**Kick-off: soft-grip household scissors**

Retailers want a small pair of soft-grip scissors for homes and classrooms, for paper, tape, thread and light card. We plan 500,000 pairs a year at a factory cost of no more than €0.90 a pair.

**Use**
- One squeeze cuts at least 40 mm. It starts with the centres of the finger and thumb openings no more than 90 mm apart.
- The tips pass on at least three quarters of the hand's force, and cut thread and a single sheet cleanly.
- The thumb opening is at least 28 x 18 mm. The other takes two or three fingers: at least 40 mm long, and 16 mm wide across its middle.
- A hard squeeze of 100 N, even on one spot of a loop, leaves no crack or lasting bend.
- The blades stay at the angle where they are left, yet close empty with no more than 3 N at the loops.

**Safety**
- Tip corners have a radius of at least 1 mm.
- With the scissors shut, no cutting edge is open to touch.
- Nothing at the pivot catches thread or skin.

**Size and surroundings**
- Closed, the pair fits a pencil case: at most 170 mm long, 80 mm wide and 12 mm thick.
- It weighs no more than 50 g.
- It is used indoors at 5 to 40 °C, often with damp hands, and wiped clean.

It mates with no other equipment.

We make metal and plastic housewares. Dedicated tools are affordable at this volume, but we have no skilled fitters to set each pivot by hand.

The designer's answer:

## What the hand asks of the steel

Positions are measured from the pivot, with the blades pointing to -y. The hard squeeze governs strength: 100 N at the loops, about 60 mm from the pivot, is 6 N·m. If something hard is nipped 11 mm from the pivot, the edge force is 100 x 60 / 11 = 545 N. The pivot carries that plus the hand's 100 N, about 650 N. On one spot at the far end of the finger opening, 75 mm out, the same squeeze is 7.5 N·m and loads the pivot with about 780 N.

Thread at the tips governs the cut. It needs little force, but the edges must still touch there.

## Where to put the pivot

The finger loop needs 89 mm behind the pivot. Near closing, the line of squeeze passes about 56 mm from the pivot.

| Blade ahead of pivot | Share of hand force at tips | Cut per squeeze | Verdict |
|---|---|---|---|
| 81 mm, filling the 170 mm limit | 56/81 = 0.69 | ample | too weak at the tips |
| 50 mm | above 1 | about 35 mm | too short |
| 61 mm | 56/61 = 0.92 | about 46 mm | chosen |

The full bevel starts about 13 mm from the pivot. The edges cross there at 51 degrees of opening, with the loop centres about 78 mm apart.

## Keeping the squeeze in one plane

If each handle lay wholly on its own side of the sliding faces, every squeeze would twist the blades apart. Both loops therefore straddle that plane, side by side. Only the round bosses at the pivot lie on opposite sides. The pair is 9.8 mm thick and 70 mm wide.

The width limit also settles the cushioning. Another 3 mm on each of the four loop limbs would make the pair 82 mm wide. The linings are 1.3 to 3 mm thick at mid-height, and thinnest where the squeeze bends the loop.

## Blades that press together to the tips

Forged blades would give a stiffer section, but the cost aim favours stamping from strip. The strip is 1.5 mm thick:
- 2 mm would add about 7 g of steel and use up the mass allowance.
- 1 mm would have only 0.3 of the bending stiffness, and so of the edge pressure.

Each blade is bowed toward its mate by four bends of 0.3 degrees, which add up to 0.6 mm at the tip. Treated as a cantilever with a mean width of 9 mm, it presses with 3 x 200,000 x 2.5 x 0.6 / 61³ = about 4 N.

The inner face has no bevel and the outer face has one of 55 degrees, so both edges pass in the same plane. Shut, each edge lies behind the other blade's back, by about 0.3 mm at the heel and more further out.

In the plane of the blade, 6 N·m acts on about 40 mm³ of section modulus at the finger blade's pivot hole. That is 150 MPa, or about 190 from the worst spot; hardened 420 yields above 1,000.

## A pivot that nobody has to set

| Pivot | Result |
|---|---|
| Adjustable screw | needs a fitter for every pair |
| Plain rivet | binds or rattles with small errors of length |
| Shoulder rivet and disc spring | the shoulder sets the squeeze; chosen |

The rivet is fast in a 3 mm hole in the thumb blade. The finger blade has a 4 mm hole and turns on the 3.9 mm shank. The shoulder seats on the thumb blade, so rolling the tail cannot clamp the joint.

The disc spring is squeezed from 0.45 to 0.28 mm and gives 35 N. If thick work pries the blades apart, it goes flat after 0.08 mm and the rivet holds them. The allowed errors are 0.055 mm on the shoulder and 0.025 mm on the blade. They add up to 0.08 mm, so with a disc no thicker than 0.2 mm the joint does not bind. DIN 2093 allows 0.22 mm, so the order must set 0.2 mm as the maximum.

At the sliding plane the rivet is solid and 3 mm across: 650 / 7.07 = 92 MPa in shear. Soft 304 yields in shear at about 120 MPa. The worst spot gives 780 / 7.07 = 110 MPa, too close to pass on a handbook value: before release the wire's yield must be certified higher, or the tail made thicker.

## Handles that grow round the tangs

Pressing or gluing on finished handles adds a fitting step. Moulding them over the blades removes it, which serves the cost aim. Plastic runs through a 3 mm hole in each tang and through a countersunk hole under the boss's nose, where it forms a headed plug.

Each tang forks into both limbs of its loop. One blank cannot serve both halves: the thumb blade's horn would stick out of the finger handle, and the pivot holes differ.

ABS yields at about 43 MPa and polypropylene at about 30. The worst general stress in a loop is estimated at 35 MPa, so ABS it is. It also bonds to the lining and welds well.

A pad on the finger loop meets the thumb loop and stops the closing. Opening stops at 127 degrees, when the finger blade's back meets the thumb handle's shoulder.

Left pointed, the corner under the finger handle's shoulder could scratch a child's hand. It is rounded to about 3 mm at the parting and 1.4 mm at the face.

## Pieces and how they are made

| Piece | Material | Process | What it asks of the shape |
|---|---|---|---|
| 2 blades | stainless 420 | progressive die; hardened; tempered on a former; ground | rounded corners; holes at least 1.5 thicknesses across; bevel fades before the boss |
| 2 handles | ABS | injection moulded over the blade | parting at mid-thickness; drafted flanks; two holes for locating pins |
| 2 liners | TPE | second shot into the loop | a flat land where the mould shuts; a ridge to key over |
| Rivet | stainless 304 | cold headed, tumbled, tail rolled at assembly | head under twice the wire; hollow tail |
| 2 caps | ABS | multi-cavity moulding | even wall; weld ridge |
| Disc spring | stainless | bought: DIN 2093 C 8 x 4.2 x 0.2 | 3.9 mm shank |

## Building a pair

1. Degrease the ground blades and mould a handle on each.
2. Mould in the liners.
3. Lay the halves together, ground face on ground face.
4. Put the rivet through the disc spring and both blades, and roll its tail over the thumb blade.
5. Oil the pivot and sliding faces with a synthetic oil that is safe on ABS. Make a test cut.
6. Weld a cap into each boss.

## Check against the brief

| Target | Verdict |
|---|---|
| Cut of 40 mm, centres within 90 mm | Met: about 46 mm, from 78 mm |
| Three quarters of hand force at tips | To be measured: 56/61 = 0.92 before friction, but the estimated 1.6 N of friction takes it below 0.75 when the hand gives under about 9 N. If thread needs so little, the bow or disc must press less |
| Clean cut at the tips | To be tested |
| Thumb opening 28 x 18 mm | Met: about 32 x 22 mm |
| Finger opening 40 x 16 mm | Met: about 47 mm, and 19 mm across the middle |
| 100 N, even on one spot | To be tested before release: at the finger horn's tip a loop 8 mm wide would see a local peak of 45 MPa, just above ABS's yield. It is thickened outward to about 9 mm there, and bending stress falls with the square of the width: 45 x (8/9)² = 36 MPa. The rivet also needs its certified wire or a thicker tail |
| Blades stay put | To be tested: the disc slips first at its inner edge, at 35 N x 0.1 x 2.1 mm = 7 N·mm, against about 4 from a half's weight; friction between the blades adds to it |
| Closes empty with 3 N | To be tested: estimated at 1.6 N oiled |
| Tip radius 1 mm | Met: 1.4 and 2 mm |
| Edges hidden when shut | Met: by 0.3 mm at the heel, the worst place |
| Nothing catches at the pivot | To be tested: caps cover both ends, with a gap of about 0.1 mm |
| 170 x 80 x 12 mm | Met: 150 x 70 x 9.8 mm |
| 50 g | To be tested: estimated at 43 g, about half of it steel |
| Damp hands, wiping, 5 to 40 °C | To be tested, with the 100 N squeeze repeated at 40 °C, where ABS yields lower; a lasting bend would call for wider loops |
| No skilled pivot setting | Met once the order holds the disc to 0.2 mm: the rivet's shoulder sets it |
| €0.90 | Not costed: pieces and assembly must be priced before tools are ordered; strip blades, moulded-on handles and the self-setting pivot serve it |

Trade-offs I accept:
- The bow leaves an estimated 0.17 mm between the closed blades at mid-length.
- The bow has to be gauged on every blade, and some will need resetting. First samples must prove the tempering former and the gauge.

design.py (build123d, millimetres) builds the pieces and their assembly, and ends with product, the parts list, where each made piece names the folder of its shop programs. Its other words: bodies: what moves as one, the first standing still; joins: how the copies of a body hold; joints: a tree, each at 0 in the pose drawn; holds_by: the pair that keeps a setting, or hand, or load; flexible: thin and springy; stops: copies that meet at the end of a range; order: each copy with the way it comes from, and how far; show: about six seconds of the product at work; set: formed after fitting; yearly: how many are made in a year; spec: the ratings, loads, sizes and flows of such a product; tolerances: datums, sizes and fits that matter, by piece.

FILE: design.py
"""Soft-grip scissors. Each half is drawn boss up: the pivot is the origin, the blade points to -y, and z = 0 is its sliding face."""
import math
from functools import cache
from itertools import accumulate, pairwise

from build123d import *


# Blades: outlines are corners (x, y, radius)
BLADE_T = 1.5
BLADE_L = 61
# Each blade is drawn flat: the real one is bowed toward its mate all the way out, by 0.6 at the tip, so the edges press with 4 to 6 N right to the tips
BOW_STATIONS, BOW_ANGLE = (-50, -38, -26, -14), 0.3  # the y of each coined bend, and its degrees when free
BOW_CLOSED = 0.01  # degrees: closed, the blades press each other straight to within 0.1 mm, and they are drawn straight
BOW_BAND = 0.15  # plus or minus: the free bow is gauged at the tip of each finished blade
EDGE_ANGLE = 55
HEEL, TIP = (-6, -9), (-1.6, -BLADE_L)  # the ends of the cutting edge: closed, it lies behind the other blade's back
RUN_OUT = 3  # the bevel fades over this length before the heel, so the handle's mould shuts on square steel
BLADE = [(*HEEL, 20), (*TIP, 1.4), (2.4, -BLADE_L, 2), (5, -42, 170), (6.7, 0, 50)]
# Each tang follows its own shank, and its horn backs the root of the loop, where the plastic is thickest and is bent hardest
FINGER_TANG = [(6.7, 14.5, 4), (-1.7, 27, 8), (-0.9, 46, 1.1), (-3.3, 46, 1.1), (-5.8, 30, 5), (-17.5, 30, 1.2), (-6.7, 21, 6)]
THUMB_TANG = [(6.7, 13, 4), (-5, 23, 4), (-4.5, 43, 1.2), (-8, 43, 1.2), (-12, 31, 5), (-25, 31, 1.2), (-6.7, 15, 6)]
FINGER_ANCHOR, THUMB_ANCHOR, ANCHOR_D = (-5, 25), (-11, 25), 3  # the plastic runs through the tang here
NOSE_ANCHOR, NOSE_ANCHOR_D, NOSE_SINK_D = (0, -7), 2.5, 3.9  # countersunk in the sliding face: its plug holds the boss down
LOCATOR, LOCATOR_D, LOCATOR_TIP = (0, 12), 3, 0.8  # takes the mould's second pin, whose tip leaves a pit in the plastic
PIVOT_D, TAIL_D = 4, 3  # the finger blade turns on the rivet's shank, and the thumb blade is fast on its tail

# Handles: outlines run clockwise along the parting, as rows (x, y, how far the flank rolls in)
BOSS_H = 4.2  # half the thickness at the pivot
TAPER = 0.008  # the handles thicken toward the loops
RELIEF = 0.2  # the plastic stands back from the sliding face
CROWN = [(0, 0), (0.3, 0.07), (0.6, 0.22), (0.85, 0.5), (0.97, 0.8), (1, 1)]  # a flank's section: (share of the height, share of the roll)
NOSE = [(9, 7.5, 1.8), (8, -2, 1.8), (5.5, -7, 2), (0, -9, 2.2), (-5.5, -7, 2), (-8, -2, 1.8), (-9, 7.5, 1.8)]
FINGER_LOOP = [(-11, 20.3, 1.8), (-13.6, 23.1, 2), (-17.7, 25.8, 2.2), (-23.8, 31.9, 2.4), (-27.5, 41.5, 2.4), (-29, 52, 2.4), (-27.5, 64, 2.4),
               (-23, 75, 2.4), (-14.5, 84, 2.4), (-2.5, 89, 2.4), (7, 87, 2.4), (12, 80, 2.4), (11.5, 70.5, 2.4), (6.5, 62, 2.4),
               (2.5, 53.5, 2.4), (0.5, 44, 2.4), (0.5, 35, 2.2), (2, 28.5, 2)]
FINGER_NECK = [(5, 22, 1.8), (9.5, 15.5, 1.8)]
FINGER_SHOULDER = [(-6, 19.8, 1.8), (-7.6, 18.9, 1.8), (-9.5, 19.1, 1.8)]  # straight, then round the corner that a hand can touch
THUMB_LOOP = [(-10.5, 15.5, 1.8), (-22, 24, 2.4), (-31.5, 34.5, 2.4), (-38, 46, 2.4), (-41, 56.5, 2.4), (-40, 66, 2.4), (-34, 73, 2.4),
              (-24.5, 75, 2.4), (-15.5, 71, 2.4), (-9, 62.5, 2.4), (-5, 53, 2.4), (-3, 43, 2.4), (-2.5, 35, 2), (-3.5, 28, 1.5)]
THUMB_NECK = [(9.5, 14.5, 1.8)]
THUMB_SHOULDER = [(-6, 22, 1.5)]
PAD_AT, PAD_ANGLE = (10.5, 65), -32  # the closing stop, where it meets the thumb loop
PAD_L, PAD_DEPTH, PAD_ROLL, PAD_DRAFT = 10, 5, 3.2, 0.3

# Liners: rows (x, y of the rim on the handle's face, x, y of the finger hole at its narrowest, thickness there)
# Each is keyed over a ridge of its handle, and is thinnest on the side that the hand squeezes, which leaves the loop its strength
FINGER_LINER = [(-11.5, 29, -13, 35.5, 2.3), (-18, 32, -18, 37.5, 2.3), (-23, 39.5, -21, 43, 1.5), (-25.5, 50.5, -22.5, 52, 1.5),
                (-24.5, 61.5, -21, 62, 1.5), (-20, 72, -17, 71.5, 1.5), (-12, 80.5, -10, 78.5, 1.8), (-1.5, 84.5, -2, 81.5, 2),
                (5.5, 82.5, 3.5, 80, 2), (8.5, 76, 6, 75, 1.5), (7, 68, 4, 68.5, 1.5), (2.5, 61.5, 0, 62.5, 1.3),
                (-1.5, 53.5, -4, 54.5, 1.3), (-3, 45, -6, 46, 1.3), (-3.5, 37, -7, 40.5, 1.3), (-6, 31, -9.5, 36.5, 2)]
THUMB_LINER = [(-17, 30, -18.5, 37, 2.3), (-24.5, 32, -24.5, 38, 3), (-31.5, 39.5, -30, 42.5, 2), (-36.5, 49.5, -34, 50.5, 1.5),
               (-38, 59.5, -35, 59, 1.5), (-34, 68.5, -31.5, 66, 2), (-26, 71, -25.5, 68, 2), (-17.5, 68, -19, 65.5, 1.8),
               (-11, 60, -13.5, 59, 1.5), (-8, 50, -11, 50.5, 1.5), (-8, 40, -11.5, 43.5, 1.8), (-11, 32.5, -14, 39, 2.3)]
RIDGE = [(0, 0), (0.6, 0.15), (0.85, 0.85), (1.05, 1)]  # its section: (share of the height, share of the way from crest to rim)
LINER_LAND = 0.6  # flat, where the second mould shuts

# Pivot
PIVOT_PLAY = 0.1
SHANK_D = PIVOT_D - PIVOT_PLAY
HEAD_D, HEAD_H, HEAD_BREAK, NECK_BREAK = 7, 1.2, 0.4, 0.1
DIMPLE_R, DIMPLE_H = 1, 0.5  # in the head, clear of the cap's gate
TAIL_BORE, TAIL_DEPTH = 1.8, 0.5
CLINCH_D, CLINCH_H, CLINCH_R = 4.4, 0.6, 0.4
SPRING_ID, SPRING_OD, SPRING_T, SPRING_FREE = 4.2, 8, 0.2, 0.45  # disc spring DIN 2093 C 8, which takes no set when pressed flat
END_PLAY = 0.08  # the disc presses with 35 N, and is solid once the blades have parted this far
HEAD_Z = BLADE_T + SPRING_T + END_PLAY

# Caps
CAP_R, DOME_H = 5.3, 0.7
WELL_R, WELL_DRAFT = 5.4, 0.04
LEDGE_R, LEDGE_Z = 4.3, 3.3  # the cap is welded to this ledge, clear of the rivet
CAP_WALL, CAP_DRAFT = 1, 0.04
DIRECTOR_R, DIRECTOR_H = 4.8, 0.3  # the ridge that melts into the ledge in the ultrasonic weld, drawn whole

OPEN = 127  # the back of the finger blade meets the thumb handle's shoulder
LIE = BOSS_H + DOME_H  # the sliding faces above the table


def bevel_line():
    """The foot of the bevel: it comes in from beside the heel, joins the edge, and runs on past the tip."""
    along = (Vector(TIP) - Vector(HEEL)).normalized()
    return Vector(HEEL) - Vector(BLADE_T, 0), Vector(HEEL) + along * RUN_OUT, Vector(TIP) + along * RUN_OUT


def blade(tang, anchor, pivot_d):
    """A blank with one bevel on its outer face."""
    corners, run = BLADE + tang, BLADE_T / math.tan(math.radians(EDGE_ANGLE))
    fade, start, end = bevel_line()
    with BuildPart() as steel:
        with BuildSketch() as outline:
            Polygon(*[c[:2] for c in corners], align=None)
            for x, y, radius in corners:
                fillet(outline.vertices().sort_by_distance((x, y))[0], radius)
            for at, d in (((0, 0), pivot_d), (anchor, ANCHOR_D), (LOCATOR, LOCATOR_D)):
                with Locations(at):
                    Circle(d / 2, mode=Mode.SUBTRACT)
        extrude(amount=BLADE_T)
        with Locations(Plane(NOSE_ANCHOR, z_dir=(0, 0, -1))):
            CounterSinkHole(NOSE_ANCHOR_D / 2, NOSE_SINK_D / 2, counter_sink_angle=90)
        with BuildSketch(Plane(start, x_dir=(1, 0, 0), z_dir=(0, -1, 0))) as wedge:
            Polygon((-run, -BLADE_T), (2 * run, 2 * BLADE_T), (-run, 2 * BLADE_T), align=None)
        for to in (end, fade):
            extrude(wedge.sketch, (to - start).length, dir=to - start, mode=Mode.SUBTRACT)
    return steel.part


@cache
def make_finger_blade():
    return blade(FINGER_TANG, FINGER_ANCHOR, PIVOT_D)


@cache
def make_thumb_blade():
    return blade(THUMB_TANG, THUMB_ANCHOR, TAIL_D)


def inset(rows, depths):
    """The points of a closed outline, each moved inward by its depth."""
    points, moved = [Vector(row[:2]) for row in rows], []
    for k, (point, depth) in enumerate(zip(points, depths)):
        a, b = (point - points[k - 1]).normalized(), (points[(k + 1) % len(points)] - point).normalized()
        mitre = (a + b) / (1 + a.dot(b))
        moved.append(point + Vector(mitre.Y, -mitre.X) * depth)
    return moved


def lifted(points, rise):
    """Points raised to a share of the way from the parting to the upper face (1) or the lower (-1)."""
    return [Vector(p.X, p.Y, RELIEF + rise * (BOSS_H + TAPER * p.Y) - abs(rise) * RELIEF) for p in points]


def section(rows, points, rise, corners=None):
    """A section at one height: splines from corner to corner, or one closed spline."""
    points = lifted(points, rise)
    knots = [0, *accumulate(math.dist(a[:2], b[:2]) for a, b in pairwise(rows + rows[:1]))]
    if not corners:
        return Face(Wire([Edge.make_spline(points, periodic=True, parameters=knots)]))
    spans = pairwise(corners + [len(rows)])
    return Face(Wire([Edge.make_spline((points + points[:1])[a:b + 1], parameters=knots[a:b + 1]) for a, b in spans]))


def grip(loop, neck, shoulder):
    """A solid handle: on the boss's side of the parting it runs on round the pivot, on the other it ends at a shoulder."""
    end = len(loop) - 1
    turns = [0, end, end + 1] if len(shoulder) > 1 else [0, end]  # a shoulder of several rows is straight as far as the first
    with BuildPart() as body:
        for side, rows, corners in ((1, loop + neck + NOSE, [0, end, end + len(neck)]), (-1, loop + shoulder, turns)):
            loft([section(rows, inset(rows, [row[2] * share for row in rows]), side * rise, corners) for rise, share in CROWN])
    return body.part


def stop_pad():
    place = Pos(PAD_AT) * Rot(0, 0, PAD_ANGLE)
    with BuildPart() as pad:
        for side in (1, -1):
            faces = []
            for rise, share in CROWN:
                front, half = -PAD_ROLL * share, PAD_L / 2 - PAD_DRAFT * rise
                corners = [(place * Pos(x, y)).position for x, y in ((front, -half), (front, half), (-PAD_DEPTH, half), (-PAD_DEPTH, -half))]
                faces.append(Face(Wire.make_polygon(lifted(corners, side * rise))))
            loft(faces)
    return pad.part


@cache
def finger_grip():
    return grip(FINGER_LOOP, FINGER_NECK, FINGER_SHOULDER) + stop_pad()


@cache
def thumb_grip():
    return grip(THUMB_LOOP, THUMB_NECK, THUMB_SHOULDER)


def seat(rim):
    """The room that a liner and its finger hole take in a handle; it narrows to a broad ridge at the parting."""
    mouth, waist = [Vector(row[:2]) for row in rim], [Vector(row[2:4]) for row in rim]
    crest = [b + (a - b).normalized() * row[4] for a, b, row in zip(mouth, waist, rim)]
    levels = [(-rise, share) for rise, share in RIDGE[:0:-1]] + RIDGE
    with BuildPart() as room:
        loft([section(rim, [a + (b - a) * share for a, b in zip(crest, mouth)], rise) for rise, share in levels], ruled=True)
    return room.part


def finger_hole(rim):
    """The hole flares out from its waist to a land on both faces."""
    waist, mouth = [Vector(row[2:4]) for row in rim], inset(rim, [LINER_LAND] * len(rim))
    with BuildPart() as hole:
        for side in (1.01, -1.01):
            loft([section(rim, [a + (b - a) * share for a, b in zip(waist, mouth)], side * rise) for rise, share in CROWN])
    return hole.part


def well():
    """The recess for a cap, with a ledge, and a narrower bore down to the steel."""
    with BuildPart() as recess:
        with BuildSketch(Plane.XZ):
            Polygon((0, LIE), (WELL_R + WELL_DRAFT, LIE), (WELL_R, LEDGE_Z), (LEDGE_R + WELL_DRAFT, LEDGE_Z), (LEDGE_R, 0), (0, 0), align=None)
        revolve(axis=Axis.Z)
    return recess.part


def pilot(at, d, tip):
    """A pin of the mould that stands through a hole in the blade, and tapers beyond it."""
    with BuildPart() as pin:
        with BuildSketch(Plane.XZ):
            Polygon((0, 0), (d / 2, 0), (d / 2, BLADE_T), (d / 4, BLADE_T + tip), (0, BLADE_T + tip), align=None)
        revolve(axis=Axis.Z)
    return Pos(at) * pin.part


def handle(body, rim, steel):
    with BuildPart() as part:
        add(body)
        add(seat(rim), mode=Mode.SUBTRACT)
        add(steel, mode=Mode.SUBTRACT)
        add(well(), mode=Mode.SUBTRACT)
        add(pilot(LOCATOR, LOCATOR_D, LOCATOR_TIP), mode=Mode.SUBTRACT)
    return part.part


def liner(body, rim):
    with BuildPart() as part:
        add(seat(rim))
        add(body, mode=Mode.INTERSECT)
        add(finger_hole(rim), mode=Mode.SUBTRACT)
    return part.part


def make_finger_handle():
    return handle(finger_grip(), FINGER_LINER, make_finger_blade())


def make_thumb_handle():
    return handle(thumb_grip(), THUMB_LINER, make_thumb_blade())


def make_finger_liner():
    return liner(finger_grip(), FINGER_LINER)


def make_thumb_liner():
    return liner(thumb_grip(), THUMB_LINER)


def make_cap():
    """A dome whose rim stands on the well's ledge."""
    inner = (LEDGE_R, LEDGE_Z)
    with BuildPart() as cap:
        with BuildSketch(Plane.XZ):
            with BuildLine():
                TangentArc((0, LIE), (CAP_R, BOSS_H), tangent=(1, 0))
                Polyline((CAP_R, BOSS_H), (CAP_R + CAP_DRAFT, LEDGE_Z), (DIRECTOR_R + DIRECTOR_H, LEDGE_Z), (DIRECTOR_R, LEDGE_Z - DIRECTOR_H),
                         (DIRECTOR_R - DIRECTOR_H, LEDGE_Z), inner)
                TangentArc((0, LIE - CAP_WALL), inner, tangent=(1, 0))
                Line((0, LIE - CAP_WALL), (0, LIE))
            make_face()
        revolve(axis=Axis.Z)
    return cap.part


def rivet_outline(tail):
    """Half a shoulder rivet as corners (r, z), from the middle of its head round to the floor of its hollow tail."""
    top, floor = HEAD_Z + HEAD_H, TAIL_DEPTH - BLADE_T
    return [(0, top - DIMPLE_H), (DIMPLE_R, top - DIMPLE_H), (DIMPLE_R + DIMPLE_H, top), (HEAD_D / 2 - HEAD_BREAK, top),
            (HEAD_D / 2, top - HEAD_BREAK), (HEAD_D / 2, HEAD_Z), (SHANK_D / 2 + NECK_BREAK, HEAD_Z), (SHANK_D / 2, HEAD_Z - NECK_BREAK),
            (SHANK_D / 2, 0), *tail, (TAIL_BORE / 2, floor), (0, floor)]


def make_rivet():
    """As set: the tail has swelled in the thumb blade and is rolled over it, which clamps that blade against the shoulder."""
    end = -BLADE_T - CLINCH_H
    tail = [(TAIL_D / 2, 0), (TAIL_D / 2, -BLADE_T), (CLINCH_D / 2, -BLADE_T), (CLINCH_D / 2, end), (TAIL_BORE / 2, end)]
    with BuildPart() as rivet:
        with BuildSketch(Plane.XZ) as half:
            Polygon(*rivet_outline(tail), align=None)
            fillet(half.vertices().group_by(Axis.Y)[0], CLINCH_R)
        revolve(axis=Axis.Z)
    return rivet.part


def make_spring_washer():
    # At its free height, about its middle plane, so its edges stand in the head and the blade by as much as it is squeezed
    top = SPRING_FREE / 2
    with BuildPart() as spring:
        with BuildSketch(Plane.XZ):
            Polygon((SPRING_ID / 2, top), (SPRING_OD / 2, SPRING_T - top), (SPRING_OD / 2, -top), (SPRING_ID / 2, top - SPRING_T), align=None)
        revolve(axis=Axis.Z)
    return spring.part


if __name__ == "__main__":
    upper = Pos(0, 0, LIE)
    lower = upper * Rot(0, 180, 0)
    cap = make_cap()
    assembly = Compound(children=[
        lower * make_thumb_blade(),  # Thumb blade-1
        lower * make_thumb_handle(),  # Thumb handle-1
        lower * make_thumb_liner(),  # Thumb liner-1
        upper * make_finger_blade(),  # Finger blade-1
        upper * make_finger_handle(),  # Finger handle-1
        upper * make_finger_liner(),  # Finger liner-1
        upper * make_rivet(),  # Rivet-1
        upper * Pos(0, 0, (BLADE_T + HEAD_Z) / 2) * make_spring_washer(),  # Spring washer-1
        upper * cap,  # Cap-1
        lower * cap,  # Cap-2
    ])

RED, GREY = "#f01e1e plastic", "#c9c8c4 plastic"
UP, DOWN = [0, 0, 1], [0, 0, -1]
product = {
    "name": "Soft-grip scissors",
    "yearly": 500000,
    "pieces": {
        "Finger blade": {"folder": "finger_blade", "material": "stainless steel 420", "finish": "stainless steel"},
        "Thumb blade": {"folder": "thumb_blade", "material": "stainless steel 420", "finish": "stainless steel"},
        "Finger handle": {"folder": "finger_handle", "material": "ABS", "finish": RED},
        "Thumb handle": {"folder": "thumb_handle", "material": "ABS", "finish": RED},
        "Finger liner": {"folder": "finger_liner", "material": "TPE", "finish": GREY},
        "Thumb liner": {"folder": "thumb_liner", "material": "TPE", "finish": GREY},
        "Cap": {"folder": "cap", "material": "ABS", "finish": GREY},
        "Rivet": {"folder": "rivet", "material": "stainless steel 304", "finish": "stainless steel", "set": True},
        "Spring washer": {"bought": "disc spring DIN 2093 C 8 x 4.2 x 0.2, free height 0.45, 35 N at 0.28", "material": "stainless spring steel 301",
                          "finish": "stainless steel", "flexible": True},
    },
    "bodies": {
        "thumb half": ["Thumb blade-1", "Thumb handle-1", "Thumb liner-1", "Cap-2", "Rivet-1", "Spring washer-1"],
        "finger half": ["Finger blade-1", "Finger handle-1", "Finger liner-1", "Cap-1"],
    },
    "joins": [
        ["Finger handle-1", "Finger blade-1", "overmould"], ["Finger liner-1", "Finger handle-1", "overmould"],
        ["Thumb handle-1", "Thumb blade-1", "overmould"], ["Thumb liner-1", "Thumb handle-1", "overmould"],
        ["Rivet-1", "Thumb blade-1", "stake"],
        ["Cap-1", "Finger handle-1", "weld"], ["Cap-2", "Thumb handle-1", "weld"],
    ],
    # A hand opens the blades about 65 degrees; the range runs on to where they stop
    "joints": [{"name": "open", "type": "hinge", "on": "thumb half", "moves": "finger half", "at": [0, 0, LIE], "axis": UP,
                "range": [0, OPEN], "holds_by": ["Spring washer-1", "Finger blade-1"]}],
    "stops": [{"joint": "open", "at": 0, "between": ["Finger handle-1", "Thumb handle-1"]},
              {"joint": "open", "at": OPEN, "between": ["Finger blade-1", "Thumb handle-1"]}],
    "order": [
        {"put": ["Thumb blade-1"]},
        {"put": ["Thumb handle-1"], "from": DOWN, "travel": 15},
        {"put": ["Thumb liner-1"], "from": DOWN, "travel": 15},
        {"group": "finger half", "steps": [
            {"put": ["Finger blade-1"]},
            {"put": ["Finger handle-1"], "from": UP, "travel": 15},
            {"put": ["Finger liner-1"], "from": UP, "travel": 15}]},
        {"put": ["@finger half"], "from": UP, "travel": 20},
        {"put": ["Spring washer-1"], "from": UP, "travel": 10},
        {"put": ["Rivet-1"], "from": UP, "travel": 15},  # its tail is rolled over; then the pivot is oiled and a test cut made, before the caps go on
        {"put": ["Cap-1"], "from": UP, "travel": 10},
        {"put": ["Cap-2"], "from": DOWN, "travel": 10},
    ],
    "spec": {"size": [70, 150, 10], "loads": [{"joint": "open", "newtons": 100}],
             "lubricant": "a drop of synthetic oil that is safe on ABS, on the rivet, the disc spring and the sliding faces"},
    "tolerances": {  # the rivet's shoulder and the finger blade's thickness set the end play
        "Rivet": {"datums": [[(HEAD_D + SHANK_D) / 4, 0, HEAD_Z]], "features": [{"at": [(SHANK_D + TAIL_D) / 4, 0, 0], "place": 0.055}]},
        "Finger blade": {"datums": [[0, -PIVOT_D, 0]], "features": [{"at": [0, -PIVOT_D, BLADE_T], "place": 0.025}]},
    },
    "show": [{"move": {"open": 65}, "seconds": 1.5}, {"move": {"open": 0}, "seconds": 1.2}, {"move": {"open": 40}, "seconds": 0.9},
             {"move": {"open": 0}, "seconds": 0.8}, {"move": {"open": 40}, "seconds": 0.9}, {"move": {"open": 0}, "seconds": 0.8}],
}
